**Background**

A group of teaching hospitals operates with a dye that is excited at 780 nm and glows at 830 nm. Today the surgeon must look away to a screen to see it. The group needs a surgical fluorescence projection unit on a wheeled floor stand with a positioning arm. Its head lights the tissue, sees the dye and projects the result back onto the organ. The hospitals take 30 units a year.

**Goals**

- Project from 1,000 mm onto fields 750 to 1,150 mm above the floor, at least 1,000 mm from the stand's swivel axis.
- Keep the projection within 2 mm of the tissue when its surface rises or sinks by 50 mm.
- Let one gloved hand move the head with no more than 30 N. The head stays where it is released.
- At every field height the head tilts 25° in all four directions. It turns 135° each way, and the arm swivels 150° each way.
- Once released, or without power, the arm holds against 35 N at the head's centre.
- The parked stand resists a push of 300 N. One foot parks it with no more than 150 N.

**Constraints**

- Folded, it passes a door 900 mm wide and 2,100 mm high and fits a lift 1,700 mm deep.
- The base stays within 800 mm square and rolls over 10 mm sills.
- Mass is at most 340 kg. Folded, the unit does not tip on a 10° slope.
- Supply is 100 V AC, 500 W. It works at 15 to 30 °C and is stored at 5 to 50 °C.
- Electrical safety follows IEC 60601-1, class I.
- It carries a 21.5-inch medical monitor with VESA 100 holes, and sterile drapes of 0.2 kg on the head.

# The design

## What one hand asks of the arm

The head must feel weightless at 30 N, yet hold 35 N once released. A plain friction joint cannot do both, so the main axes need balance plus brakes that let go on request.

I estimate upper arm, fork and head at 26 kg, with a moment of 22 kg·m, or about 220 N·m, about the elbow. The upright arm is 890 mm long from lean axis to elbow. The head's centre lies 1,034 mm from the elbow, and the beam 1,186 mm from the swivel axis in the middle pose.

## Carrying the head

| Question | Taken | Rejected | Why it loses |
|---|---|---|---|
| Support of the lift | counterweight | gas spring | gas force follows absolute temperature: 15 K in 293 K is 5% of 220 N·m, or 11 N at the head |
| Place of the weight | low, on a parallelogram | behind the elbow | about 52 kg at 428 mm makes 78 kg at the elbow; at 30° of lean that is 78 × 9.81 × 0.89 × sin 30° = 340 N·m |
| Holding | power-off brakes | friction joints | what holds 35 N also needs more than 35 N to move |
| Head joint | three axes through the centre of mass | joint 100 mm above it | 18 × 9.81 × 0.1 × sin 45° = 12.5 N·m, or 38 N at grips 0.33 m below |
| Optics | one common axis | camera and projector 95 mm apart | 50 mm of height shifts the image by 95 × 50 / 1,000 = 4.8 mm |

A rear rod keeps the lower link parallel to the upper arm. The link pivots 325 mm below the lean axis, so one weight balances both motions. For lean it needs about 26 × 890 / 325 = 71 kg.

Seven 20 mm steel plates sit 428 mm from the lower pivot. Thin plates change the lift by 2.6 N·m each. Two sliding plates trim it by 3 N·m either way, which covers the drapes' 0.2 × 9.81 × 1.03 = 2 N·m. A sliding weight in the upright arm trims the lean.

## Holding without power

Swivel, lean and lift each get a backlash-free permanent-magnet brake of 80 N·m that holds without current.

| Axis | Longest lever to head centre | Needed at 35 N | Brake |
|---|---|---|---|
| Swivel | 1.58 m | 55 N·m | 80 N·m |
| Lean | 1.75 m | 61 N·m | 80 N·m |
| Lift | 1.03 m | 36 N·m | 80 N·m |

The swivel runs on two 32012 taper roller bearings. Each of the other main pivots has two 7007 angular-contact bearings, back to back and preloaded, so the brake's air gap stays even.

Above the lean shaft the upright arm is a closed cast box. A sideways push at the head twists it, and an open channel would be far softer.

Each grip button has two contacts in separate circuits. Both must close before the brakes let go.

## Three axes through one point

A fork holds a ring, and the head turns in the ring on a thin four-point bearing. A steel block in the head brings its centre of mass to the crossing point. Friction then only has to hold small errors.

For fore and aft tilt, springs press each side with 515 N on a phenolic washer of 12 mm mean radius. At friction of 0.2 to 0.4, two sides give 2.5 to 5 N·m, or 11 to 22 N at the grips.

The roll shaft carries everything beyond the arm: about 19 kg at 0.46 m, or 86 N·m. Its 25 mm root with an 11 mm bore sees 58 MPa, and about 96 MPa with the notch. It is 42CrMo4, and an M10 bolt through it catches the head if it breaks.

## One beam, and its heat

The camera looks straight down through a half mirror. The projector stands beside it and joins the same axis through a fold mirror. The lamp's filter blocks 810 to 900 nm and the camera's 700 to 810 nm, so the camera sees the dye's 830 nm but not the 780 nm that excites it. Whether the glow is bright enough from 1,000 mm is still to be worked out. Cells, cheeks and frame are aligned on a bench and dowelled. Software removes the remaining offset.

An 80 mm fan draws 30 m³/h through the projector's heat sink, which carries off 128 W at 13 K.

## Cables through moving joints

The mains inlet sits on the swivelling block, so no internal cable crosses the swivel. The 10 mm harness passes the lean shaft's 16 mm bore, climbs inside the upright arm and leaves below the elbow in a loop. It then follows the tube and fork.

Inside the ring its cores continue as a flat ribbon. A loop of R 18 rolls between ring and head, which allows ±150° without a slip ring.

## Rolling and parking

Four 100 mm castors stand 476 mm apart. They have no locks. A pedal turns a crank past centre and presses two rubber feet onto the floor with 600 N each. Released, the feet hang 18 mm up; with the beam rocked, the lower one keeps about 13 mm.

Two rubber wedges go loose with each unit, 10 mm high, 100 mm long and 700 mm wide. Laid against both sides of a sill, they carry the wheels over it.

## Making thirty a year

| Pieces | Material | Process and what it asks |
|---|---|---|
| Base casting | cast iron | sand cast; machined pads stand proud |
| Upright arm, knuckle | aluminium A356 | cast over cores; draft and rounded edges |
| Swivel block, pivot housing, ring, deck, optical parts | aluminium 6061-T6 | milled; related seats cut in one set-up |
| Spindle, hub, axles | steel C45 | turned; each shaft's bearing seats in one chucking |
| Roll shaft, lock pins | 42CrMo4 | turned |
| Column, lower link, weights | mild steel S235 | turned, or cut from plate and machined |
| Arm tube, fork | aluminium 6061-T6 | bent, then welded to knuckle and hub |
| Cabinet chassis and cover | steel DC01 | laser cut and bent |
| Head covers, grips, console shells | PA12 | nylon powder printing; no tooling, covers and shells with 3 mm walls |
| Base cover | ABS | vacuum formed over one tool |

Brakes, bearings, castors, optics, monitor, fans, medical supplies and sill wedges are bought.

## Building and servicing it

1. Castors, spindle and the floor brake's beam and crank go on the base, then its cover, then the pedal with its shaft.
2. Swivel block, column, pivot housing and upright arm follow, with the swivel and lean brakes.
3. Lower link, upper arm and rear rod close the parallelogram.
4. Two lock pins are screwed forward before weights and head go on. They also hold the arm for a change of head.
5. The harness' ribbon end is laid before the head closes. Cabinet and the rest of the harness come next, then their covers. The pins are drawn back and the balance is trimmed.

The arm's back cover and hatch come off the standing unit to reach the harness.

## Check against the brief

| Target | Verdict |
|---|---|
| 1,000 mm distance, fields 750 to 1,150 mm | met; lift moves from −9° to +14° of its −62° to +30° |
| Reach 1,000 mm | met; 1,100 mm at the highest field |
| Image within 2 mm | to be tested; the common axis removes parallax, calibration decides the rest |
| 30 N at the grips, stays put | to be tested; side tilt needs most, up to 760 N × 0.02 m × 0.4 / 0.23 m = 26 N |
| Tilt 25°, turn 135°, swivel 150° | met; 30° at the highest field, 150°, 170° |
| Holds 35 N | met; (80 − 3.4) / 1.75 = 44 N at the worst pose |
| Parked, 300 N; pedal 150 N | to be tested; about 800 N and 125 N estimated |
| Door and lift | met; 765 of 900 mm wide, 1,875 of 2,100 high, 1,485 of 1,700 long |
| Base 800 mm square, 10 mm sills | size met, 682 × 660 mm with pedal; sills missed without wedges, and to be tested on them: the feet keep 13 mm clear, but without wedges a pair of wheels needs from rest about 1,420 × 0.75 = 1,070 N to climb 10 mm, and at the handles, 0.9 m up, about 290 × 9.81 × 0.212 / 0.9 = 670 N tips the stand. On the wedges it takes 1,420 × 10 / 100 = 142 N, and about 60 N for rolling; the folded stand is still to be tried on them |
| 340 kg | met; 290 kg |
| 10° slope | to be tested; with castors turned inward the centre of mass may lie 212 / tan 10° = 1,200 mm high if it is over the middle of the base; its folded height and offset must first be calculated |
| 100 V, 500 W | to be tested; 276 W at 24 V and 150 W for the processor make about (276 / 0.9 + 150) / 0.95 = 480 W with losses |
| 15 to 30 °C, storage 5 to 50 °C | to be tested; cabinet air rises 11 K at 200 W |
| IEC 60601-1 | to be tested; isolating transformer and separately earthed metal covers are provided |
| VESA 100, drapes | met; M4 holes 100 mm apart, and 3 N·m of lift trim for the drapes' 2 N·m |

Some weak spots stay open. Before trimming, the counterweight leads by up to 3.4 N·m. The optics have no adjusters, so a replaced mirror means a new bench alignment. The program of the brake board's monitor is still to be written before release, and there is no emergency stop; the risk analysis must show whether the mains switch is enough. The upper and lower outer edges of the cabinet cover are filed by hand, along front and sides, to a radius of 0.5 mm, as a square edge of 1.2 mm sheet could cut a glove. Someone must lay the wedges at every 10 mm sill, and the model still lacks them. The hospitals have yet to be asked whether they agree to that; if not, the base needs castors of more than 200 mm, as even these take 1,420 × 0.484 = 690 N.

design.py (build123d, millimetres) builds the pieces and their assembly, and ends with product, the parts list, where each made piece names the folder of its shop programs. Its other words: bodies: what moves as one, the first standing still; joins: how the copies of a body hold; joints: a tree, each at 0 in the pose drawn; stops: copies that meet at the end of a range; loops: pins that close a linkage; cables: drawn only; order: each copy with the way it comes from, and how far; show: about six seconds of the product at work; yearly: how many are made in a year; spec: the ratings, loads, sizes and flows of such a product; drives: what moves each axis; tools: tool points with their payload; tolerances: datums, sizes and fits that matter, by piece. Part 1 of 6:

FILE: design.py
"""Fluorescence projection unit for surgery on a counterbalanced floor stand.

A column swivels on a wheeled base. It carries a parallelogram whose counterweight balances the head
in every pose; three permanent-magnet brakes hold it until a grip button is pressed. The head, with
camera and projector on one optical axis, hangs in a gimbal of three friction joints.
"""

import functools
import math
from bisect import bisect
from itertools import accumulate
from typing import NamedTuple

from build123d import *


# ---- Shop standards
LEAD = 0.5  # lead-in chamfer on shafts and bores
DRAFT = 1.5
EDGE_BREAK, SHEET_EDGE = 0.4, 0.3  # cut edges are broken in the programs or tumbled, and drawn square: so much on large pieces and on thin sheet
PRESS, LIGHT_PRESS = 0.02, 0.01  # interference of bearing and hub seats; under a small bearing's thin ring
PILOT_PLAY, DOWEL_OVER = 0.1, 0.012  # play of registers; an m6 dowel over its size
PITCH = {3: 0.5, 4: 0.7, 5: 0.8, 6: 1, 8: 1.25, 10: 1.5, 12: 1.75, 16: 2}
TAP_DRILL = {3: 2.5, 4: 3.3, 5: 4.2, 6: 5, 8: 6.8, 10: 8.5, 12: 10.2, 16: 14}
CLEARANCE = {3: 3.4, 4: 4.5, 5: 5.5, 6: 6.6, 8: 9, 10: 11, 12: 13.5}
COUNTERBORE = {3: 6.5, 4: 8, 5: 10, 6: 11, 8: 15, 10: 18}
M10_SUNK = 10.5
CAP_HEAD = {3: 5.5, 4: 7, 5: 8.5, 6: 10, 8: 13, 10: 16, 12: 18}
HEX_KEY = {3: 2.5, 4: 3, 5: 4, 6: 5, 8: 6, 10: 8, 12: 10}
INSERT_L = {3: 4, 4: 6}
WALL = 3  # printed and formed covers

# ---- Ball and roller bearings: bore, outside, width, inner ring's outside
B7007 = (35, 62, 14, 44)  # angular contact, 40 degrees
B6004 = (20, 42, 12, 27)
B6005 = (25, 47, 12, 32)
B6901 = (12, 24, 6, 15.8)
B32012 = (60, 95, 23, 77)
B36008 = (360, 376, 8, 367)

# ---- Ranges from the drawn pose
SWIVEL_RANGE = 170
LEAN_RANGE = (-31, 28)  # + leans back
LIFT_RANGE = (-62, 30)  # + raises the head
STOWED_LEAN, STOWED_LIFT = 27, -56  # folded for a door: 1,875 high, 1,485 long and 765 wide
TILT_RANGE = 45
TURN_RANGE = 150
PEDAL_RANGE = 75
MONITOR_RANGES = ((-110, 10), (-120, 30), (-60, 60))

# ---- Base
LOBE_XY, LOBE_R, WAIST = 238, 92, 285
SKIRT = ((0, 64), (1.5, 88), (3, 112), (7, 134), (17, 149), (35, 157), (60, 160), (100, 163), (140, 170), (180, 184), (220, 206))  # inset, height
SKIRT_FLAT, COVER_NECK_R, COVER_HOLE = 60, 104, 124
COVER_TOP = SKIRT[-1][1]
CASTING_INSET, CASTING_Z, CASTING_T, CASTING_EDGE_R = 34, 126, 24, 4
PAD_Z, PAD_D = 123, 64
BOSS_D, BOSS_Z, WELL_D, WELL_Z = 200, 80, 132, 112
RIB_W, RIB_H, RIB_R = 24, 14, 228
WHEEL_D, WHEEL_W, CASTER_TRAIL = 100, 44, 26
CASTER_HEADINGS = (200, 160, 200, 200)

# ---- Floor brake: a roller on the pedal shaft's crank presses a beam with two feet down, and stops past centre. The foot gives 11 N m, or 125 N. Released, the feet hang 18 above the floor.
PEDAL_Z, PEDAL_X, PEDAL_W, PEDAL_ARM, PEDAL_SHAFT_D, PEDAL_SET = 105, 308, 44, 100, 22, -20
CRANK_R, CRANK_T, CRANK_HUB_D, PAST_CENTRE = 35, 23, 34, 5
ROLLER_D, ROLLER_W, ROLLER_COLLAR, CRANK_PIN_D, CRANK_PIN_THREAD = 22, 12, (17.5, 0.5), 10, 12  # cam follower KR 22
FEET_X, FEET_Y, STEM_D, STEM_SEAT_Z = 135, 250, 34, 60
FLOOR_PAD_H, FLOOR_PAD_STUD = 30, 20  # a buffer 35 high, as 600 N squeeze it: the two feet hold 800 N of push, or 200 N m about the swivel
BRAKE_BEAM_T, BRAKE_BEAM_Z, BRAKE_BEAM_ROCK = 12, (37, 84), 2.5  # it rocks on the crank pin, so that both feet bear alike
GUIDE, GUIDE_Y, GUIDE_PIN, GUIDE_PIN_Z = (48, 73, 40), 200, (8, 45), 72
BRACKET_L, BRACKET_W, BRACKET_H, CRANK_PLAY, PEDAL_BUSH = 70, 90, 36, 0.5, (25, 20)
PLUNGER_D, PLUNGER_L, PLUNGER_NOSE, DIMPLE_D, PEDAL_STOP = 16, 33, (7.5, 0.8), 7, (8, 50)

# ---- Swivel
SPINDLE_FLANGE_D, SPINDLE_FLANGE_T, SPINDLE_PILOT, SPINDLE_PCD = 130, 14, 70, 104
TAPER_Z = (130, 198)
HUB_Z, HUB_D, HUB_FLANGE_D, HUB_FLANGE_T, HUB_PILOT, HUB_PILOT_H, HUB_PCD = 128, 114, 150, 14, 104, 5, 128
BLOCK_W, BLOCK_Y, BLOCK_Z, BLOCK_H, BLOCK_R = 186, (-235, 93), 230, 92, 30
BLOCK_FLOOR, BLOCK_POCKET, LID_D, LID_T = 26, 146, 172, 3
LEAD_GROOVE_D, LEAD_GROOVE_AT = 24, (-43, -56)  # the swivel brake's lead goes down it with the brake
PORT_X, PORT_Z, PORT_PITCH = -8, 283, 29
PORT_HOLE, SOCKET_FLANGE, SOCKET_HOLES = 24, (26, 31, 2), ((9.5, 12), (-9.5, -12))  # D-size panel sockets
PORT_BAY, PORT_PLATE = (96, 44, 34), (114, 58, 3)
SWIVEL_STOP_R = 86
COLUMN_X, COLUMN_Y, COLUMN_D, COLUMN_SPIGOT, COLUMN_BORE, COLUMN_PCD = -43, -160, 85, 83, 49, 66
COLUMN_SEATS = (6, 3)

# ---- Brakes and main pivots
BRAKE_D, BRAKE_H, BRAKE_WEB, BRAKE_SPIGOT, BRAKE_PCD, BRAKE_BORE, ARMATURE_T, BRAKE_LEAD_Z = 140, 36, 8, 3, 78, 30, 8, 18
KEY_W, KEY_H, KEY_L, KEY_DEPTH = 8, 7, 25, 4  # DIN 6885 A
LIP_T, LIP_BORE = 6, 54
AXLE_FLANGE_D, AXLE_FLANGE_T, AXLE_PILOT, AXLE_PILOT_L, AXLE_PCD, AXLE_BORE = 76, 14, 42, 10, 60, 16
AXLE_THREAD_L, LOCK_NUT_T = 11, 8
# The two bearings of a pivot stand back to back, and the nut preloads them to 1.5 kN. At the lift their lines of pressure meet the axis 66 apart:
# its 110 N m tilt the magnet 0.4 mrad, which is 0.03 at its rim. The air gap is measured, and its shims are chosen, with counterweight and head on.
LONG_SPACER, SHORT_SPACER = 49, 12  # each inner spacer is faced together with its outer one
PIVOT_SEAT, SHAFT_PLAY = B7007[1] - PRESS, 0.02  # the outer rings are pressed in; the shaft slides through the inner ones, and its nut clamps them
SHIM_RING_T, BEARING_SHIM, AIR_GAP_SHIM = 1, (61.8, 50), (42, 30.1)  # DIN 988, stacked to a depth gauge's reading: no end float, and 0.3 of air gap in the brake
MAIN_STOP_D, MAIN_STOP_SEAT, MAIN_STOP_OUT = 12, 25, 20  # hardened dowels; a hand's 200 N puts 3.5 kN on one
BUFFER_D, BUFFER_L, BUFFER_R, LEAN_BUFFER_ANGLE = 18, 12, 58, -25

# ---- Top plate and pivot housing
PLATE_Z, PLATE_T, PLATE_X, PLATE_Y = 899, 20, (-102, 283), (-326, -99)
PLATE_TOP = PLATE_Z + PLATE_T
PIVOT_X, PIVOT_Z = -102, 990
HOUSING_Y, HOUSING_R, HOUSING_FOOT, HOUSING_CREST = -48, 50, (14, 132), (12, 62, 64)  # the crest: from x, to x, height
HOUSING_L = LIP_T + 2 * B7007[2] + LONG_SPACER + SHIM_RING_T + BRAKE_SPIGOT
PLATE_WINDOW = (95, -175, 90, 70)

# ---- Parallelogram
LEAN, TAIL_ANGLE = 1, 12
UPPER, LOWER, TAIL = 890, 325, 225
ARM_RIM_Y, ARM_T, ARM_WALL, ARM_EDGE_R = 26, 66, 8, 12
ARM_W, ARM_TOP_R, ARM_SEAM, ARM_END, FOOT_R = 146, 56, 318, 424, 60
ARM_LOBE_R, ARM_LOBE_T, AXLE_RECESS, LEAN_PAD_T = 50, 54, 6, 16
BACK_WALL, BACK_WALL_Y, BOX_FACE, CORE_NECK = 5, 80, 6, (26, 43)  # above the lean shaft the arm is a closed box; its core runs on into the elbow's hollow
BACK_COVER_T, BACK_COVER_Y = 3, (-78, 96)  # it comes off the standing arm, to lay the harness
HARNESS_PORT, HARNESS_WINDOW, HATCH_Y, BRAKE_PORT = (24, 520), (46, 110), (450, 590), (25, -45)  # in the arm's back
HOSE_CLAMP_Y, HOSE_CLAMP = 645, (24, 30, 17)  # across, long, from its screw to the hose
TRIM_SIZE, TRIM_Y, TRIM_SLIDE, ROOM_END = (110, 130, 54), -158, 28, -240  # trims the lean by 0.8 N m each way
KNOB_Y, KNOB_L, KNOB_THREAD, BLISTER_H, BLISTER_R = -205, 66, 12, 6, 220
# Two lock pins live in the arm and the lower link. Screwed forward they enter one of two holes, and hold lean and lift as drawn, for assembly and a change of head (205 N m), or stowed
LOCK_D, LOCK_NOSE, LOCK_THREAD, LOCK_L, LOCK_HOLE, LOCK_DEPTH = 14, 41, 12, 74, 14.5, 14
LOCK_SLOT, LOCK_RELIEF, LOCK_SEAT = (2.5, 2.5), 3, 0.6  # the seat has the slope of a drill's point
LEAN_LOCK_AT, LIFT_LOCK_AT = (62, 56), (83, 62)  # radius and angle on the arm
ELBOW_CAP_D = 66
LINK_Y, LINK_T, LINK_R, LINK_END, BRAKE_COVER_EAR = 36, 50, 72, 285, 28
# The link is too short to reach the swivel block. Its weights hang behind it on a spacer, and pass behind block and rod in every pose
CARRIER_SPACER, CARRIER_AT, CARRIER_T, CARRIER_SCREW_GRID = (120, 110, 45), (222, -20), 20, (90, 76)
WEIGHT_X, WEIGHT_D, WEIGHT_PCD, WEIGHT_LOCK_ANGLE = 428, 186, 110, 60
WEIGHT_T, WEIGHT_PLATES, THIN_WEIGHT_T, THIN_PLATES = 20, 7, 3, 2  # a thin plate is 2.6 N m on the lift; the bolts take four more, or none
SLIDER, SLIDER_X, SLIDER_PLATES, SLIDER_TRAVEL, SLIDER_SCREW_PITCH = (190, 110, 20), 185, 2, 96, 36  # trims the lift by 3 N m each way
WEIGHT_COVER_D, WEIGHT_COVER_H, WEIGHT_SLEEVE_D, WASHER_M10 = 194, 176, 15, (20, 10.5, 2)
ROD_Y, ROD_D, ROD_WALL, ROD_DOWEL = 12, 34, 2, (6, 36)
ROD_EYE = (66, 44, 52, 40)  # ball, across the flats, centre to tube, spigot length
ROD_PIN_SEAT, ROD_PIN_COLLAR, ROD_CAP_WEB = 14, 26, 5

# ---- Upper arm
ARM_Y, KNUCKLE_W = 68, 64
TUBE_D, TUBE_WALL, TUBE_ANGLE, TUBE_BEND_R, TUBE_RISE, TUBE_TIP = 65, 4, 27, 520, 140, 46
TUBE_START, TUBE_OFFSET = -126, 37
KNUCKLE = [(TUBE_START, 4.5, 69.5, -32.5, 32.5, 2), (-105, 2, 69, -32, 32, 2.1), (-50, -24, 65, -29, 29, 3), (-20, -43, 66, -28, 28, 3.6), (0, -46, 68, -28, 28, 3.6), (25, -41, 70, -25.5, 25.5, 3.6),
           (70, -10, 74, -23, 23, 3.6), (130, 10, 78, -21, 21, 3.6), (190, 28, 83, -19, 19, 3.6), (246, 32, 84, -18, 18, 3.6)]
KNUCKLE_BOSS, PIN_BOSS, KNUCKLE_CAP_PCD = 86, 44, 74
KNUCKLE_SPIGOT, KNUCKLE_HOLLOW = 15, [(TUBE_START - 17, 19, 55, -18, 18, 2), (-110, 18, 56, -19, 19, 2), (-75, 4, 55, -19, 19, 2.2), (-42, -6, 54, -18, 18, 2.4)]
BAND_W, BAND_T, BUCKLE_ANGLE, HOSE_D, SLEEVE_D = 8, 0.8, -115, 16, 22
HOSE_OFF = (TUBE_D + HOSE_D) / 2 + 3

# ---- Gimbal
ROLL_BODY, ROLL_SPIGOT, ROLL_SPACER, ROLL_SCREW_AT = 48, 42, 28, 75
FRICTION_T, ROLL_STOP_R, ROLL_STOP_D, ROLL_THREAD = 2, 27, 6, 20
ROLL_SEAT, ROLL_ROOT_R, ROLL_TAIL, CATCH_WASHER = (34, 36), 2.5, 23, (30, 10.5, 2.5)  # the roll shaft's seat in the hub, its root and its end behind the bearings; ISO 7093 M10
LARGE_SPRINGS, SMALL_SPRINGS = (40, 20.4, 3.6), (25, 12.2, 2.3)  # DIN 2093 C, a pair as fitted: 760 N and 515 N
ROLL_WASHER, ROLL_NUT, TILT_NUT = (37, 21, 3), (ROLL_THREAD, 32, 9.6), (12, 21, 7.6)  # ISO 7089 M20, GUK 20, GUK 12
FORK_HUB_D, FORK_HUB_L, FORK_ROOT = 66, 120, 98
FORK_D, FORK_WALL, FORK_HALF, FORK_BEND_R, FORK_REACH = 40, 3, 280, 170, 362  # the lamp dish passes between the legs in every pose
FORK_TIE, FORK_TIE_ANGLES, SLEEVE_OFF = (5, 1.2), (20, 50), (FORK_D + SLEEVE_D) / 2 + 0.5
FORK_EYE = (58, 36, 46, 36)
TRUNNION_SEAT, TRUNNION_OUT, TILT_PIN_R, TILT_PIN_D = 24, 34, 18.5, 5
EYE_CAP_D, EYE_CAP_T, EYE_BORE = 36, 2, 30
RING_D, RING_H, RING_BORE, RING_WALL, RING_SEAT_Z, RING_PAD_W, RING_PAD_T = 418, 48, 370, 6, 12, 56, 26
RING_RELIEF = RING_H / 2 + 6  # depth of the ribbon's hollow
RING_PAD = FORK_HALF - FORK_EYE[1] / 2 - FRICTION_T
KEEPER_D, KEEPER_BORE, KEEPER_T, KEEPER_TAB_R, TURN_PIN_R, STOP_PIN_D = 408, 352, 3, 164, 168, 5
RACE_PLAY, RACE_NIP = 0.06, 0.1  # the head bearing's thin rings slip into their seats and are clamped on their faces
DRAG_ANGLE, DRAG_Z, DRAG_D, DRAG_PAD_L, DRAG_SPRING_T = 45, 3, 10, 10.5, 5.5
DECK_TOP, DECK_T, DECK_D, DECK_RIM_BORE, DRAG_RING_H = 23, 6, 366, 342, 16
# Inside the ring the harness goes on as a ribbon. It lies on the ring's wall, turns back in a loop of R 18, and lies on the head's drum; the loop rolls 68 degrees each way as the head swivels
RIBBON_T, RIBBON_W, RIBBON_LOOP, DRUM_D, DRUM_LIP_D, TRAY_T = 2.5, 18, 180, 328, 338, 2
RIBBON_POSTS, RIBBON_POST_D, RIBBON_LINE, RIBBON_EXIT = ((34, 136.5), (48, 140.5), (62, 136)), 8, 137, 76  # woven through the posts, it pulls on no plug
GLAND_AT, GLAND_THREAD, GLAND_D, GLAND_L = (225, -12), 16, 21, 24  # in the far lug, close to the tilt axis
DECK_LIP_D, DECK_LIP_GAP = 371, 0.6  # the lip overhangs the outer ring and its seat: the head cannot drop if the bearing fails

# ---- Head, about the centre of the gimbal
HEAD_L, HEAD_W, HEAD_TOP, HEAD_BOTTOM, HEAD_TAPER = 315, 240, 256, -166, 9
BEAM_X, PROJECTOR_X, MIRROR_Z = -85, 10, -90
FRAME_Y, FRAME_T, FRAME_X, FRAME_H = 52, 8, (-118, 122), 182
CHEEK_Y, CHEEK_X = 38, (-135, 55)
CELL, MIRROR, CELL_WINDOW = (92, 2 * CHEEK_Y, 8), (72, 62, 2), (66, 56)
PROJECTOR = (-40, 120, 90, 30, 205)  # from x, to x, depth, from z, to z
CAMERA, CAMERA_Z, LENS_D, LENS_L, FILTER_T = (60, 70, 80), 125, 60, 143, 10
FAN, FAN_AT = (80, 25, 71.5), (66, 95)  # across, thick, between the holes; it draws 30 m3/h through the projector's heat sink, which carry 128 W off at 13 K
INLET_AT, INLET_HOLES, INLET_PITCH, INLET_D = (78, 78), (9, 10), 9, 6.5
TOP_VENT_X, TOP_VENT_Z, TOP_VENT_PITCH, TOP_VENT_D = 126, 192, 11, 5
HEAD_KNOB_Z, COVER_SCREW_HOLE = 140, 5.3
DISH_D, DISH_Z, DISH_H, DISH_WEB, DISH_RIM, DISH_FLAT, BEAM_PORT = 352, -134, 24, 5, 6, 143, 80
LAMP_BOARD_D, LAMP_BOARD_BORE, LAMP_BOARD_PCD, BOARD_T = 200, 92, 186, 1.6
LAMP_PLUG_R = 88
BEZEL_D, BEZEL_H, BEZEL_SLOTS, LAMP_GLASS_T = 220, 46, 48, 2
BAFFLE_D, PORT_GLASS_D, LAMP_GLASS_BORE, EXCITER_D, EXCITER_Z = 86, 88, 94, 162, 7
LASER_R, LASER_ANGLE, LASER_Z, LASER_D, LASER_L, WORKING_DISTANCE = 150, 162, 16, 12, 36, 1000
GRIP_ANGLE, GRIP_R, GRIP_L, GRIP_BRACKET_T, GRIP_BRACKET_W = 58, 194, 125, 14, 36
GRIP_SLEEVE, GRIP_WASHER = (12, 1.5, 102.4), (16, 8.4, 1.6)  # across, wall, length; ISO 7089 M8
BUTTON_D, BUTTON_DEPTH, BUTTON_DROP = 12, 12, 24
HAND_SWITCH_AT, HAND_SWITCH_L, HAND_SWITCH_SLANT, HAND_SWITCH_PAD = (80, 20), 102, 15, 10
HARNESS_D, HARNESS_BEND = 10, 74
LOWER_COVER_SEAM = 58
JUNCTION, JUNCTION_AT, GRIP_LEAD, GRIP_DOWEL = (44, 24, 30), (-7, 85), -11, 12
HEAD_WEIGHT, HEAD_WEIGHT_AT = (40, 60, 96), (117, -44)  # puts the head's centre of mass where the three axes cross

# ---- Console and cabinet
CONSOLE_X, CONSOLE_Y, CONSOLE_Z, CONSOLE_R, CONSOLE_EDGE = (-198, 287), (-330, -95), (887, 1066), 88, 14
CONSOLE_STEP, CONSOLE_CHIN = -150, -96
CONSOLE_SEAM = -35  # two shells, to fit the printer
FASCIA_H, FASCIA = 4, ((-144, 268, 934, 1050, 66), (-138, 244, 956, 1046, 44))  # the raised face at its foot and its top: from x, to x, from z, to z, the shoulder's radius
DISPLAY, DISPLAY_AT = (66, 50), (-89, 1006)
KEYPAD, KEYPAD_AT, KEYPAD_T, KEY_RING_R, PANEL = (162, 54), (98, 1004), 1, 6, (224, 74)
KEYS = ((-73, 3), (-46, 0), (-27, 14), (-27, -14), (0, 0), (27, 14), (47, 14), (67, 14), (47, -16), (67, -16))
KEY_BOARD, KEY_BOARD_HOLES, KEY_BOARD_GAP = (190, 62), ((-88, -24), (-88, 24), (0, -24), (0, 24), (88, -24), (88, 24)), 10.8
BRAKE_BOARD, BRAKE_BOARD_AT, BRAKE_BOARD_HOLES, STANDOFF_H = (130, 76), (95, -262), (120, 66), 10
BRAKE_PLUGS = {"supply": (-46, -30), "key": (-22, -30), "grips": (2, -30), "foot": (24, -30), "swivel": (-42, 30), "lean": (-10, 30), "lift": (22, 30)}
KEY_PLUGS = {"display": (-64, -22), "processor": (22, -1)}
KEY_SWITCH_AT, GROMMET_D = (-87, -232), 12
HANDLE_D, HANDLE_WALL, HANDLE_BEND_R = 20, 3, 30
STUD_L, STUD_GROOVE_AT, STUD_COLLAR, STUD_PILOT, STUD_THREAD_L = 27, 13, 3, (14, 18), 16  # the plain pilot takes the bending: 90 MPa under 800 N
FRONT_HANDLE, SIDE_HANDLE = (124, 264, 58), (-208, 140, 58)  # middle, span, reach
CABINET_X, CABINET_Y, CABINET_Z, CABINET_R, CABINET_T = (14, 287), (-330, -100), (372, 886), 15, 1.2
CAP_H, CAP_EDGE_R, COVER_EDGE_R = 15, 12, 0.5  # the cover's edge is filed round
CHASSIS_T, CHASSIS_FLANGE, CHASSIS_SIDE, CHASSIS_SHELF, CHASSIS_RELIEF = 4, 40, 28, 70, 22
FILLER_X, FILLER_T = (15, 36), 12  # shuts the slot between cover and top plate, on the side that the console leaves open
STAY_Z, STAY_H, STAY_T, STAY_SADDLE, STAY_HOLES = 700, 28, 16, 40, (35, 58)
SWITCH_PANEL, SWITCH_PANEL_AT, SWITCH_PANEL_T = (124, 43), (203, 413), 3
ROCKER_X, FOOT_SOCKET_X = 32, -28
SWITCH_WINDOW, CLINCH_HOLE, CHASSIS_VENT = (98, 35, 3), 4.2, (6, 26)
TRANSFORMER, TRANSFORMER_AT = (170, 95), (0, 490)
SUPPLY, SUPPLY_AT = (150, 100, 60), (-35, 640)
PROCESSOR, PROCESSOR_AT = (210, 130, 170), (0, 775)
FILTER, FILTER_AT, LUG_T = (50, 80, 40), (80, 640), 0.8
FUSE_BLOCK, FUSE_BLOCK_AT = (34, 70, 35), (-107, 448)
CABINET_FAN, CABINET_FAN_AT = (120, 25, 105), (-120, 520)  # it blows 55 m3/h in through the far side, which carry 200 W off at 11 K
LOUVRE, LOUVRE_PITCH, OUTLET_Z = (4, 34), (7, 37), 830
TOOTHED_WASHER = (8, 4.3, 0.5)  # DIN 6798 A, as pressed flat
EARTH_GRIP = LUG_T + TOOTHED_WASHER[2]
EARTH_IN, EARTH_ROW = (90, 572), [(-112, y) for y in (568, 544, 520, 496)]  # studs in the chassis: from the filter; to top plate, cover, switch panel and cap

# ---- Monitor arm
POST_X, POST_Y, POST_D, POST_TOP = 191, -160, 55, 1112
MONITOR_LINKS, MONITOR_ANGLES, MONITOR_LINK_T = (312, 160), (5, -8, -32), 30
COLLAR_D, COLLAR_T = 50, 8
MONITOR_PIN_D, MONITOR_PIN_SEAT, PIN_HEAD_D, PIN_HEAD_T = 20, 10, 40, 4
MONITOR_STOP_R, MONITOR_STOP_D, MONITOR_STOP_SEAT, MONITOR_STOP_L = 19, 8, 17, 30
BUSH_D, BUSH_L, BUSH_FLANGE_D, BUSH_FLANGE = 23, 21.5, 30, 1.5
CLIP, MONITOR_LEAD_Y = (14, 10, 14), 33
MOUNT_W, MOUNT_T, MOUNT_H, MOUNT_WINDOW, MOUNT_WINDOW_Z = 100, 70, 300, (50, 38), 82
NECK, NECK_HOLES, VESA_PLATE = (60, 60, 65), 40, (116, 116, 8)
MONITOR, MONITOR_Z, VESA = (476, 292, 48), 257, 100

UP, DOWN, LEFT, RIGHT, FRONT, BACK = (0, 0, 1), (0, 0, -1), (-1, 0, 0), (1, 0, 0), (0, -1, 0), (0, 1, 0)
ON_BASE, HANGING = (Align.CENTER, Align.CENTER, Align.MIN), (Align.CENTER, Align.CENTER, Align.MAX)


def polar(r, angle):
    return r * math.cos(math.radians(angle)), r * math.sin(math.radians(angle))


def spot(x, y, z, way=UP):
    """A place on a face; its Z points out of the face."""
    return Plane((x, y, z), z_dir=way).location


def circle_of(count, pcd, z=0, way=UP, first=0):
    return [spot(*polar(pcd / 2, first + k * 360 / count), z, way) for k in range(count)]


def corners_of(width, height, z=0, way=UP):
    return [spot(i * width / 2, j * height / 2, z, way) for i in (-1, 1) for j in (-1, 1)]


def within(frames, places):
    return [frame * place for frame in (frames if isinstance(frames, list) else [frames]) for place in places]


def seen_from(frame, places):
    return [frame.inverse() * place for place in places]


def raised(places, by):
    return [place * Pos(0, 0, by) for place in places]


# ---- Frames: where each piece's own origin stands. In the frames of the parallelogram, Z points to the cabinet's side.
WORLD, OVER, SIDEWAYS = Pos(), Rot(180, 0, 0), Rot(90, 0, 0)
CASTERS = [Pos(i * LOBE_XY, j * LOBE_XY, 0) for i in (-1, 1) for j in (-1, 1)]
CASTER_FORKS = [place * Rot(0, 0, heading) for place, heading in zip(CASTERS, CASTER_HEADINGS)]
WHEELS = within(CASTER_FORKS, [Pos(CASTER_TRAIL, 0, WHEEL_D / 2) * SIDEWAYS])
ALONG_X = Plane.YZ.location
BRAKE_BEAM = Pos(FEET_X - BRAKE_BEAM_T / 2, 0, 0) * ALONG_X
STEMS = [Pos(FEET_X, side * FEET_Y, FLOOR_PAD_H) for side in (-1, 1)]
STEM_PINS = [spot(FEET_X + STEM_D / 2, side * FEET_Y, (STEM_SEAT_Z + BRAKE_BEAM_Z[1]) / 2, RIGHT) for side in (-1, 1)]
GUIDES = [Pos(FEET_X, side * GUIDE_Y, PAD_Z) * SIDEWAYS for side in (-1, 1)]
GUIDE_PINS = [spot(FEET_X + GUIDE[0] / 2, side * GUIDE_Y, GUIDE_PIN_Z, RIGHT) for side in (-1, 1)]
CRANK_X = FEET_X + BRAKE_BEAM_T / 2 + CRANK_PLAY
BRACKET_X = CRANK_X + CRANK_T + CRANK_PLAY
BRACKET = Pos(BRACKET_X, 0, PEDAL_Z)
PEDAL_SHAFT = Pos(CRANK_X, 0, PEDAL_Z) * ALONG_X
CRANK = PEDAL_SHAFT * Rot(0, 0, -90 - PAST_CENTRE)
PEDAL = Pos(PEDAL_X, 0, PEDAL_Z) * ALONG_X * Rot(0, 0, PEDAL_SET)
PEDAL_PINS = [PEDAL * spot(0, 0, PEDAL_W / 2, BACK), CRANK * spot(0, 0, CRANK_T / 2, FRONT)]  # on the shaft's axis
CRANK_SET, CRANK_OFF = (polar(CRANK_R, -90 - PAST_CENTRE + turn) for turn in (0, PEDAL_RANGE))
BRAKE_STROKE = CRANK_OFF[1] - CRANK_SET[1]
CRANK_PIN = CRANK * Pos(CRANK_R, 0, 0)
PEDAL_BUSHES = [BRACKET * spot(0, 0, 0, LEFT), BRACKET * spot(BRACKET_L, 0, 0, RIGHT)]
PLUNGERS = [BRACKET * spot(BRACKET_L / 2, side * PEDAL_SHAFT_D / 2, 0, (0, side, 0)) for side in (-1, 1)]
PEDAL_STOP_AT = BRACKET * ALONG_X * Rot(0, 0, -PEDAL_RANGE / 2) * spot(PEDAL_STOP[1] / 2, 0, BRACKET_L + PEDAL_STOP[0] / 2 + 0.3, RIGHT)  # each end of this pin meets the casting in turn
BLOCK = Pos(0, 0, BLOCK_Z)
EQUIPOTENTIAL = spot(COLUMN_X, BLOCK_Y[0] + 15, BLOCK_Z, DOWN)
PORTS = Pos(PORT_X, BLOCK_Y[0], PORT_Z) * SIDEWAYS
SOCKETS = [PORTS * Pos(k * PORT_PITCH, 0, PORT_PLATE[2]) for k in (-1, 0, 1)]
COLUMN_Z = BLOCK_Z + BLOCK_H - COLUMN_SEATS[0]
COLUMN_L = PLATE_Z + COLUMN_SEATS[1] - COLUMN_Z
COLUMN = Pos(COLUMN_X, COLUMN_Y, COLUMN_Z)
PLATE = Pos(0, 0, PLATE_Z)
PIVOT = Pos(PIVOT_X, 0, PIVOT_Z) * SIDEWAYS
HOUSING = PIVOT * Pos(0, 0, -HOUSING_Y)
LEANING = PIVOT * Rot(0, 0, -LEAN)
UPRIGHT = LEANING * Pos(0, 0, -ARM_RIM_Y)
ELBOW = LEANING * Pos(0, UPPER, 0) * Rot(0, 0, LEAN - TAIL_ANGLE)
LOW_PIVOT = LEANING * Pos(0, -LOWER, 0) * Rot(0, 0, LEAN - TAIL_ANGLE)
LEAN_SHAFT = UPRIGHT * Pos(0, 0, ARM_T - LEAN_PAD_T)
ELBOW_AXLE, LOW_AXLE = (UPRIGHT * Pos(0, y, AXLE_RECESS) * OVER for y in (UPPER, -LOWER))
LINK = LOW_PIVOT * Pos(0, 0, -LINK_Y)
KNUCKLE_AT = ELBOW * Rot(0, 0, TAIL_ANGLE - TUBE_ANGLE) * Pos(0, 0, -ARM_Y)
BARRELS = [HOUSING, LINK * OVER, ELBOW * Pos(0, 0, -LINK_Y) * OVER]  # lean, lower pivot, elbow: each from its lip
SPACERS = (LONG_SPACER, SHORT_SPACER, SHORT_SPACER)
BARREL_ENDS = [barrel * Pos(0, 0, LIP_T + 2 * B7007[2] + spacer) for barrel, spacer in zip(BARRELS, SPACERS)]
BRAKES = [BLOCK * Pos(0, 0, BLOCK_FLOOR), LEANING * Pos(0, 0, HOUSING_L - HOUSING_Y), LOW_AXLE * Pos(0, 0, LINK_Y + LINK_T - ARM_RIM_Y + AXLE_RECESS)]
KNUCKLE_CAP = KNUCKLE_AT * OVER * Pos(0, 0, KNUCKLE_W / 2)
CARRIER = LINK * Pos(0, 0, -LINK_T - CARRIER_SPACER[2])  # on its front face
CARRIER_SPACER_PLACE = CARRIER * Pos(*CARRIER_AT)
WEIGHT_FACE = CARRIER * Pos(WEIGHT_X, 0, -CARRIER_T) * OVER
WEIGHTS = [WEIGHT_FACE * Pos(0, 0, k * WEIGHT_T) for k in range(WEIGHT_PLATES)]
THIN_WEIGHTS = [WEIGHT_FACE * Pos(0, 0, WEIGHT_PLATES * WEIGHT_T + k * THIN_WEIGHT_T) for k in range(THIN_PLATES)]
WEIGHT_LOCK = Rot(0, 0, WEIGHT_LOCK_ANGLE) * spot(WEIGHT_COVER_D / 2, 0, WEIGHT_T / 2, RIGHT)
SLIDERS = [CARRIER * Pos(SLIDER_X, CARRIER_AT[1], -CARRIER_T) * OVER * Pos(0, 0, k * SLIDER[2]) for k in range(SLIDER_PLATES)]
LEAN_LOCK = polar(*LEAN_LOCK_AT)
LIFT_LOCKS = [UPRIGHT * Pos(0, -LOWER, 0) * spot(*polar(LIFT_LOCK_AT[0], LIFT_LOCK_AT[1] - lift), 0, DOWN) for lift in (0, STOWED_LIFT)]  # the holes, in the arm's back
LEAN_LOCKS = [HOUSING * spot(*polar(LEAN_LOCK_AT[0], LEAN_LOCK_AT[1] - LEAN - lean), 0, DOWN) for lean in (0, STOWED_LEAN)]  # and in the housing
LOCK_PINS = [UPRIGHT * spot(*LEAN_LOCK, ARM_T), LIFT_LOCKS[0] * Pos(0, 0, LINK_Y - ARM_RIM_Y) * OVER]  # the noses, drawn back
ROD_EYES = [pivot * Pos(TAIL, 0, -ROD_Y) * Rot(0, 0, TAIL_ANGLE - LEAN + turn) for pivot, turn in ((LOW_PIVOT, 90), (ELBOW, -90))]
ROD_L = UPPER + LOWER - 2 * ROD_EYE[2]
ROD = ROD_EYES[0] * Pos(ROD_EYE[2], 0, 0)
ROD_PINS = [pivot * Pos(TAIL, 0, -LINK_Y) for pivot in (LOW_PIVOT, ELBOW)]
ROD_PIN_L = LINK_Y - ROD_Y + B6004[2] / 2
TUBE = KNUCKLE_AT * Pos(TUBE_START, TUBE_OFFSET, 0) * Rot(0, 0, 180)


def along_tube(angle):
    """A place in the arm tube's bend; X points to the head."""
    return Pos(TUBE_RISE, TUBE_BEND_R, 0) * Rot(0, 0, angle) * Pos(0, -TUBE_BEND_R, 0)


TIP = Pos((TUBE * along_tube(TUBE_ANGLE) * Pos(TUBE_TIP + ROLL_BODY, 0, 0)).position)
ROLL = TIP * Rot(0, -90, 0)  # Z to the head, X up
ROLL_END = -LIP_T - 2 * B6005[2] - ROLL_SPACER
FORK_HUB = ROLL * Pos(0, 0, FRICTION_T)
ROLL_SHAFT_END = ROLL_END - FRICTION_T - ROLL_TAIL
FORK = TIP * Pos(-FRICTION_T - FORK_ROOT, 0, 0)
HEAD = FORK * Pos(-FORK_REACH, 0, 0)
FORK_EYES = [HEAD * Rot(side * 90, 0, 0) * Pos(0, 0, FORK_HALF) for side in (1, -1)]  # Z outward
TRUNNIONS = raised(FORK_EYES, RING_PAD - FORK_HALF)
FORK_BEND = HEAD * Pos(FORK_REACH - FORK_BEND_R, FORK_HALF - FORK_BEND_R, 0)  # the middle of the far leg's bend
FORK_TIES = [FORK_BEND * Rot(0, 0, angle) * Plane((FORK_BEND_R, 0, 0), x_dir=DOWN, z_dir=BACK).location for angle in FORK_TIE_ANGLES]
TRAYS = [HEAD * Rot(0, 0, angle) * Pos(0, 0, -RING_H / 2 - TRAY_T) for angle in (0, 180)]
DRAG = HEAD * Rot(0, 0, DRAG_ANGLE) * spot(RING_D / 2, 0, DRAG_Z, RIGHT)
BANDS = [TUBE * place * Rot(0, 90, 0) * Rot(0, 0, turn) for place, turn in ((Pos(BAND_W, 0, 0), 25), (along_tube(5), 25), (along_tube(TUBE_ANGLE) * Pos(TUBE_TIP + ROLL_BODY - ROLL_SCREW_AT, 0, 0), 25))]
FRAME = HEAD * Pos(0, FRAME_Y + FRAME_T, DECK_TOP) * SIDEWAYS
CHEEKS = [HEAD * Pos(0, y, DISH_Z) * SIDEWAYS for y in (-CHEEK_Y, CHEEK_Y + FRAME_T)]
CHEEK_H = DECK_TOP - DECK_T - DISH_Z
CELLS = [HEAD * Pos(x, 0, MIRROR_Z) * Rot(0, -45, 0) for x in (BEAM_X, PROJECTOR_X)]
CAMERA_AT = HEAD * Pos(BEAM_X, 0, CAMERA_Z)
SHIM = CAMERA_AT * Pos(0, FRAME_Y, CAMERA[2] / 2) * SIDEWAYS
FAN_PLACE = HEAD * Pos(FAN_AT[0], FRAME_Y + FRAME_T, FAN_AT[1]) * Rot(-90, 0, 0)
JUNCTION_PLACE = HEAD * Pos(JUNCTION_AT[0], FRAME_Y + FRAME_T, JUNCTION_AT[1]) * Rot(-90, 0, 0)
DISH = HEAD * Pos(BEAM_X, 0, DISH_Z) * OVER  # Z down, along the beam
LAMP = DISH * Pos(0, 0, DISH_WEB)
LASER_HOLDERS = [LAMP * Rot(0, 0, side * LASER_ANGLE) * Pos(LASER_R, 0, 0) for side in (1, -1)]
LASER_AIM = Pos(0, 0, LASER_Z) * Rot(0, -math.degrees(math.atan2(LASER_R, WORKING_DISTANCE + BEZEL_H - LASER_Z)), 0)
GRIP_BRACKETS = [DISH * Rot(0, 0, side * GRIP_ANGLE) * Pos(0, 0, DISH_H) for side in (1, -1)]
GRIPS = [DISH * Pos(*polar(GRIP_R, side * GRIP_ANGLE), DISH_H + GRIP_BRACKET_T) for side in (1, -1)]
GRIP_BUTTON = spot(-21, 0, BUTTON_DROP, LEFT)
HEAD_WEIGHT_PLACE = HEAD * Pos(*HEAD_WEIGHT_AT, DECK_TOP - DECK_T)
GLAND = HEAD * spot(RING_PAD_W / 2, *GLAND_AT, RIGHT)
HAND_SWITCH = HEAD * Pos(*HAND_SWITCH_AT, HEAD_BOTTOM) * OVER
HAND_BUTTON = Rot(0, HAND_SWITCH_SLANT, 0) * spot(0, 17, 70, BACK)
KEYPAD_PLACE = Pos(KEYPAD_AT[0], CONSOLE_Y[0] - FASCIA_H, KEYPAD_AT[1]) * SIDEWAYS
KEY_BOARD_PLACE = KEYPAD_PLACE * Pos(0, 0, -KEY_BOARD_GAP - BOARD_T)
GROMMET = spot(POST_X - 50, CONSOLE_Y[1], CONSOLE_Z[1] - 36, BACK)
KEY_SWITCH = Pos(*KEY_SWITCH_AT, PLATE_Z) * OVER
DISPLAY_PLACE = Pos(DISPLAY_AT[0], CONSOLE_Y[0] - FASCIA_H + WALL, DISPLAY_AT[1]) * SIDEWAYS
BRAKE_BOARD_PLACE = Pos(*BRAKE_BOARD_AT, PLATE_TOP + STANDOFF_H)
HANDLES = [Pos(FRONT_HANDLE[0], PLATE_Y[0] - STUD_COLLAR, PLATE_Z + PLATE_T / 2) * Rot(0, 0, 180), Pos(PLATE_X[1] + STUD_COLLAR, SIDE_HANDLE[0], PLATE_Z + PLATE_T / 2) * Rot(0, 0, -90)]
STUDS = [frame * spot(side * span / 2, -STUD_COLLAR, 0, BACK) for frame, (_, span, _) in zip(HANDLES, (FRONT_HANDLE, SIDE_HANDLE)) for side in (-1, 1)]
CABINET_W, CABINET_DEPTH = CABINET_X[1] - CABINET_X[0], CABINET_Y[1] - CABINET_Y[0]
CABINET = Pos(sum(CABINET_X) / 2, CABINET_Y[1], 0)
CABINET_FLOOR = CABINET_Z[0] + CAP_H
RACK = CABINET * SIDEWAYS * Pos(0, 0, CHASSIS_T)  # the chassis' inner face
SWITCH_PANEL_PLACE = Pos(SWITCH_PANEL_AT[0], CABINET_Y[0], SWITCH_PANEL_AT[1]) * SIDEWAYS
PANEL_SOCKET = SWITCH_PANEL_PLACE * Pos(FOOT_SOCKET_X, 0, SWITCH_PANEL_T)
STAY = Pos(0, CABINET_Y[1], STAY_Z)
CABINET_FAN_PLACE = CABINET * Pos(CABINET_W / 2 - CABINET_T, *CABINET_FAN_AT) * Rot(0, -90, 0)  # Z inward
FUSE_BLOCK_PLACE = RACK * Pos(*FUSE_BLOCK_AT)
EARTH_STUDS = [(PORTS * Pos(-19, -17, PORT_PLATE[2]) * OVER * Rot(0, 0, 90), PORT_PLATE[2]), (Pos(CABINET_X[0], -290, 470) * ALONG_X, CABINET_T),  # on the outer face, Z inward, and the sheet's thickness
               (SWITCH_PANEL_PLACE * Pos(3, -6, SWITCH_PANEL_T) * Rot(0, 180, 0), SWITCH_PANEL_T), *((RACK * Pos(*at, -CHASSIS_T), CHASSIS_T) for at in (EARTH_IN, *EARTH_ROW))]
POST = Pos(POST_X, POST_Y, PLATE_TOP)
INNER_LINK = Pos(POST_X, POST_Y, POST_TOP + COLLAR_T) * Rot(0, 0, MONITOR_ANGLES[0])
OUTER_LINK = INNER_LINK * Pos(MONITOR_LINKS[0], 0, MONITOR_LINK_T + COLLAR_T) * Rot(0, 0, MONITOR_ANGLES[1] - MONITOR_ANGLES[0])
MOUNT = OUTER_LINK * Pos(MONITOR_LINKS[1], 0, MONITOR_LINK_T + COLLAR_T) * Rot(0, 0, MONITOR_ANGLES[2] - MONITOR_ANGLES[1])
MONITOR_PIVOTS = [INNER_LINK, OUTER_LINK, OUTER_LINK * Pos(MONITOR_LINKS[1], 0, MONITOR_LINK_T) * Rot(0, 180, 0)]  # on the link's face, Z into the link
MONITOR_PIN_L = MONITOR_PIN_SEAT + COLLAR_T + MONITOR_LINK_T
MONITOR_RECESS = PIN_HEAD_T + LARGE_SPRINGS[2] + BUSH_FLANGE
NECK_AT = MOUNT * Pos(0, -MOUNT_T / 2, MONITOR_Z) * SIDEWAYS
SCREEN = NECK_AT * Pos(0, 0, NECK[2] + VESA_PLATE[2])


class Screws(NamedTuple):
    """A pattern of screws: the places of their heads, and what they clamp before the thread begins."""
    standard: str
    m: int
    length: float
    grip: float
    places: list


class Dowels(NamedTuple):
    """A pattern of dowels: the places of their outer ends."""
    d: int
    length: float
    places: list


# Screws that go into metal get medium thread lock; the earth screws and the knobs' studs stay dry.
CAP, BUTTON, FLAT = "ISO4762", "ISO7380", "ISO10642"
SPINDLE_SCREWS = Screws(CAP, 10, 30, SPINDLE_FLANGE_T, circle_of(8, SPINDLE_PCD, BOSS_Z - SPINDLE_FLANGE_T, DOWN))
BASE_CLAMP_HOLES = [spot(*polar(190, angle), CASTING_Z + CASTING_T) for angle in (60, 120, 160, 200, 240, 300, 330)]  # hold the casting down for machining
BASE_COVER_SCREWS = Screws(BUTTON, 4, 10, WALL, circle_of(4, 2 * SWIVEL_STOP_R, COVER_TOP, first=45))
BRACKET_SCREWS = Screws(CAP, 8, 50, BRACKET_H, [BRACKET * spot(x, y, -BRACKET_H / 2, DOWN) for x in (14, BRACKET_L - 14) for y in (-23, 23)])
GUIDE_SCREWS = Screws(CAP, 8, 90, GUIDE[1], within(GUIDES, [spot(side * 15, -GUIDE[1], side * 12, FRONT) for side in (-1, 1)]))
HUB_SCREWS = Screws(CAP, 8, 30, BLOCK_FLOOR - 9, circle_of(6, HUB_PCD, BLOCK_Z + BLOCK_FLOOR - 9, first=10))
LID_SCREWS = Screws(FLAT, 4, 10, LID_T, circle_of(4, (LID_D + BLOCK_POCKET) / 2, BLOCK_Z + BLOCK_H))
PORT_SCREWS = Screws(BUTTON, 3, 8, PORT_PLATE[2], within(PORTS, corners_of(PORT_PLATE[0] - 10, PORT_PLATE[1] - 10, PORT_PLATE[2])))
SOCKET_SCREWS = Screws(BUTTON, 3, 6, SOCKET_FLANGE[2], within([*SOCKETS, PANEL_SOCKET], [spot(x, y, SOCKET_FLANGE[2]) for x, y in SOCKET_HOLES]))
COLUMN_FOOT_SCREWS = Screws(CAP, 10, 90, COLUMN_Z - BLOCK_Z - 14, within(COLUMN, circle_of(6, COLUMN_PCD, BLOCK_Z + 14 - COLUMN_Z, DOWN)))
COLUMN_HEAD_SCREWS = Screws(CAP, 10, 25, PLATE_T - COLUMN_SEATS[1] - M10_SUNK, within(COLUMN, circle_of(6, COLUMN_PCD, PLATE_TOP - M10_SUNK - COLUMN_Z)))
HOUSING_SCREWS = Screws(CAP, 10, 40, PLATE_T, [spot(PIVOT_X + x, HOUSING_Y - y, PLATE_Z, DOWN) for x, y in ((28, 24), (28, 68), (108, 24), (108, 68))])
HOUSING_DOWELS = [spot(PIVOT_X + 68, HOUSING_Y - y, PLATE_TOP) for y in (16, 62)]
BRAKE_SCREWS = Screws(CAP, 6, 20, BRAKE_WEB, within(BRAKES, circle_of(4, BRAKE_PCD, BRAKE_WEB, first=45)))
AXLE_SCREWS = Screws(CAP, 6, 20, AXLE_FLANGE_T - 6.5, within([LEAN_SHAFT * OVER, LOW_AXLE, ELBOW_AXLE], circle_of(6, AXLE_PCD, AXLE_FLANGE_T - 6.5)))
MAIN_STOPS = [spot(0, SWIVEL_STOP_R, COVER_TOP - WALL), spot(0, -SWIVEL_STOP_R, BLOCK_Z, DOWN), UPRIGHT * spot(*polar(BUFFER_R, LEAN_BUFFER_ANGLE), ARM_T), UPRIGHT * spot(0, BUFFER_R - LOWER, 0, DOWN)]


def arm_half_width(y):
    return ARM_W / 2 - (ARM_W / 2 - ARM_TOP_R) * max(y, 0) / UPPER


BACK_COVER_SCREWS = Screws(BUTTON, 4, 10, BACK_COVER_T, [UPRIGHT * spot(side * (arm_half_width(y) - ARM_WALL / 2 - 0.3), y, -BACK_COVER_T, DOWN) for y in (-300, -110, -60, 80, HATCH_Y[0] + 12, HATCH_Y[1] - 12) for side in (-1, 1)])
HOSE_CLAMP_PLACE = UPRIGHT * Pos(arm_half_width(HOSE_CLAMP_Y) - ARM_WALL / 2 - 0.3, HOSE_CLAMP_Y, 0) * Rot(180, 0, 0)
HOSE_CLAMP_SCREW = Screws(BUTTON, 4, 10, WALL, raised([HOSE_CLAMP_PLACE], WALL))
FOOT_SCREWS = Screws(BUTTON, 6, 12, BACK_COVER_T, [UPRIGHT * spot(x, y, -BACK_COVER_T, DOWN) for x, y in ((-58, -362), (58, -362), (0, -402))])
TRIM = UPRIGHT * Pos(0, TRIM_Y, 0)
TRIM_SCREWS = Screws(BUTTON, 8, 16, BACK_COVER_T, [TRIM * spot(x, 0, -BACK_COVER_T, DOWN) for x in (-30, 30)])
TRIM_KNOB = UPRIGHT * spot(-ARM_W / 2 - BLISTER_H, KNOB_Y, ARM_T / 2 - 4, LEFT)
KNOB_STUD = (ARM_W - TRIM_SIZE[0]) / 2 + BLISTER_H
ELBOW_CAP = UPRIGHT * Pos(0, UPPER, ARM_T)
ELBOW_CAP_SCREW = Screws(CAP, 4, 12, ARM_WALL, [ELBOW_CAP * spot(0, 0, -ARM_WALL, DOWN)])
BRAKE_COVER = LINK * OVER * Pos(0, 0, LINK_T)
BRAKE_COVER_SCREWS = Screws(BUTTON, 4, 10, WALL, [BRAKE_COVER * spot(*polar(BRAKE_D / 2 + 13, side * BRAKE_COVER_EAR), WALL) for side in (-1, 1)])
KNUCKLE_CAP_SCREWS = Screws(BUTTON, 4, 12, 4, within(KNUCKLE_CAP, circle_of(4, KNUCKLE_CAP_PCD, 4, first=45)))
ROD_SCREWS = Screws(CAP, 8, 65, ROD_CAP_WEB + ROD_PIN_L + ROD_PIN_SEAT, raised(ROD_PINS, ROD_PIN_L + ROD_CAP_WEB))
CARRIER_SCREWS = Screws(CAP, 10, 70, CARRIER_SPACER[2] + CARRIER_T - M10_SUNK, within(CARRIER_SPACER_PLACE, corners_of(*CARRIER_SCREW_GRID, M10_SUNK - CARRIER_T, DOWN)))
SLIDER_GRIP = SLIDER_PLATES * SLIDER[2] + WASHER_M10[2]
SLIDER_SCREWS = Screws(CAP, 10, 60, SLIDER_GRIP, within(SLIDERS[0], [spot(side * SLIDER_SCREW_PITCH / 2, 0, SLIDER_GRIP) for side in (-1, 1)]))
WEIGHT_HOLES = circle_of(4, WEIGHT_PCD, M10_SUNK - CARRIER_T, DOWN)[1:]

WEIGHT_BOLTS = Screws(CAP, 10, 180, CARRIER_T - M10_SUNK + WEIGHT_PLATES * WEIGHT_T + THIN_PLATES * THIN_WEIGHT_T, within(WEIGHT_FACE, WEIGHT_HOLES))
ROLL_SCREWS = Screws(FLAT, 4, 10, TUBE_WALL, [ROLL * Rot(0, 0, angle) * spot(TUBE_D / 2 - 0.4, 0, -ROLL_SCREW_AT, RIGHT) for angle in (30, 90, 150, 210, 270, 330)])
CATCH_BOLT = Screws(CAP, 10, 150, CATCH_WASHER[2] - ROLL_SHAFT_END + ROLL_SEAT[1], [FORK_HUB * spot(0, 0, ROLL_SHAFT_END - CATCH_WASHER[2], DOWN)])
EYE_CAP_H = FRICTION_T + FORK_EYE[1] + 0.4 + EYE_CAP_T - TRUNNION_OUT
EYE_CAP_SCREWS = Screws(FLAT, 4, 12, EYE_CAP_H, raised(TRUNNIONS, TRUNNION_OUT + EYE_CAP_H))
KEEPER = HEAD * Pos(0, 0, RING_H / 2 + RACE_NIP)
KEEPER_SCREWS = Screws(BUTTON, 4, 12, KEEPER_T + RACE_NIP, within(KEEPER, circle_of(12, 394, KEEPER_T, first=15)))
TRAY_SCREWS = Screws(BUTTON, 3, 8, TRAY_T, within(TRAYS, [spot(*polar((RING_D - RING_WALL) / 2, angle), 0, DOWN) for angle in (10, 70, 110, 170)]))
RING_CLAMP_HOLES = circle_of(6, 398, RING_H / 2)  # hold the ring down for its seat's last cut
DRAG_RING_SCREWS = Screws(FLAT, 3, 20, DECK_TOP - RING_SEAT_Z, within(HEAD, circle_of(12, (DECK_RIM_BORE + B36008[0]) / 2, DECK_TOP, first=15)))
CHEEK_SCREWS = Screws(CAP, 4, 12, DECK_T, [HEAD * spot(x, side * (CHEEK_Y + FRAME_T / 2), DECK_TOP) for x in (-125, -40, 45) for side in (-1, 1)])
FRAME_SCREWS = Screws(CAP, 4, 12, DECK_T, [HEAD * spot(x, FRAME_Y + FRAME_T / 2, DECK_TOP - DECK_T, DOWN) for x in (-100, -20, 100)])
CELL_SCREWS = Screws(CAP, 3, 16, FRAME_T, within(CELLS, [spot(x, side * (CHEEK_Y + FRAME_T), -CELL[2] / 2 + MIRROR[2], (0, side, 0)) for x in (-41, 41) for side in (-1, 1)]))
PROJECTOR_SCREWS = Screws(CAP, 4, 16, FRAME_T, [HEAD * spot(x, FRAME_Y + FRAME_T, z, BACK) for x in (-25, 105) for z in (45, 190)])
SHIM_SIZE, SHIM_T = (55, 66), FRAME_Y - CAMERA[1] / 2
CAMERA_SCREWS = Screws(CAP, 4, 30, FRAME_T + SHIM_T, within(SHIM, corners_of(40, 50, -FRAME_T, DOWN)))
# Mirrors, camera and projector are aligned on the bench, then reamed and pinned; the processor takes out the rest with the test sheet
CELL_DOWELS = Dowels(3, 14, within(CELLS, [spot(x, side * (CHEEK_Y + FRAME_T), -CELL[2] / 2 + MIRROR[2], (0, side, 0)) for x in (-30, 30) for side in (-1, 1)]))
DECK_DOWELS = Dowels(3, 14, [*(HEAD * spot(x, side * (CHEEK_Y + FRAME_T / 2), DECK_TOP) for side in (-1, 1) for x in (-112, 32)), *(HEAD * spot(x, FRAME_Y + FRAME_T / 2, DECK_TOP - DECK_T, DOWN) for x in (-85, 85))])
PROJECTOR_DOWELS = Dowels(5, 14, [HEAD * spot(x, FRAME_Y + FRAME_T, 165, BACK) for x in (-25, 105)])
CAMERA_DOWELS = Dowels(5, 30, within(SHIM, [spot(0, y, -FRAME_T, DOWN) for y in (-25, 25)]))
FAN_SCREWS = Screws(BUTTON, 4, 30, FAN[1], within(FAN_PLACE, corners_of(FAN[2], FAN[2], FAN[1])))
JUNCTION_SCREWS = Screws(CAP, 3, 35, JUNCTION[2] - 2, within(JUNCTION_PLACE, [spot(x, 0, JUNCTION[2] - 2) for x in (-17, 17)]))
HEAD_WEIGHT_SCREWS = Screws(CAP, 6, 20, DECK_T, [HEAD_WEIGHT_PLACE * spot(0, y, DECK_T) for y in (-3, -21)])
HEAD_KNOB = HEAD * spot(FRAME_X[1], FRAME_Y + FRAME_T / 2, HEAD_KNOB_Z, RIGHT)
HEAD_COVER_SCREWS = Screws(CAP, 4, 16, 4 + DECK_T, within(HEAD, corners_of(90, HEAD_W + 22, DECK_TOP + 4)))
DISH_SCREWS = Screws(FLAT, 4, 12, DISH_WEB, [LAMP * spot(x, side * (CHEEK_Y + FRAME_T / 2), 0) for x in (-38, 125) for side in (-1, 1)])
LAMP_BOARD_SCREWS = Screws(BUTTON, 3, 6, BOARD_T, within(LAMP, circle_of(6, LAMP_BOARD_PCD, BOARD_T, first=30)))
BEZEL_SCREWS = Screws(BUTTON, 3, 8, WALL, within(LAMP, circle_of(3, BEZEL_D + 12, WALL, first=60)))
LASER_SCREWS = Screws(BUTTON, 3, 8, WALL, within(LASER_HOLDERS, [spot(0, y, WALL) for y in (-19, 19)]))
GRIP_BRACKET_SCREWS = Screws(CAP, 5, 20, GRIP_BRACKET_T - 5.5, within(GRIP_BRACKETS, [spot(r, 0, GRIP_BRACKET_T - 5.5) for r in (142, 160)]))
GRIP_SCREWS = Screws(CAP, 8, 120, GRIP_SLEEVE[2] + GRIP_WASHER[2], raised(GRIPS, GRIP_SLEEVE[2] + GRIP_WASHER[2]))
HAND_SWITCH_SCREWS = Screws(BUTTON, 4, 16, HAND_SWITCH_PAD, within(HAND_SWITCH, [spot(0, y, -HAND_SWITCH_PAD, DOWN) for y in (-10, 10)]))
CONSOLE_SCREWS = Screws(CAP, 4, 25, PLATE_T, [spot(x, y, PLATE_Z, DOWN) for x, y in ((-85, -317), (-48, -317), (25, -317), (225, -317), (274, -240), (274, -175))])
KEY_BOARD_SCREWS = Screws(BUTTON, 3, 6, BOARD_T, [KEY_BOARD_PLACE * spot(x, y, 0, DOWN) for x, y in KEY_BOARD_HOLES])
DISPLAY_SCREWS = Screws(BUTTON, 3, 6, 2, within(DISPLAY_PLACE, corners_of(DISPLAY[0] + 18, DISPLAY[1], -7, DOWN)))
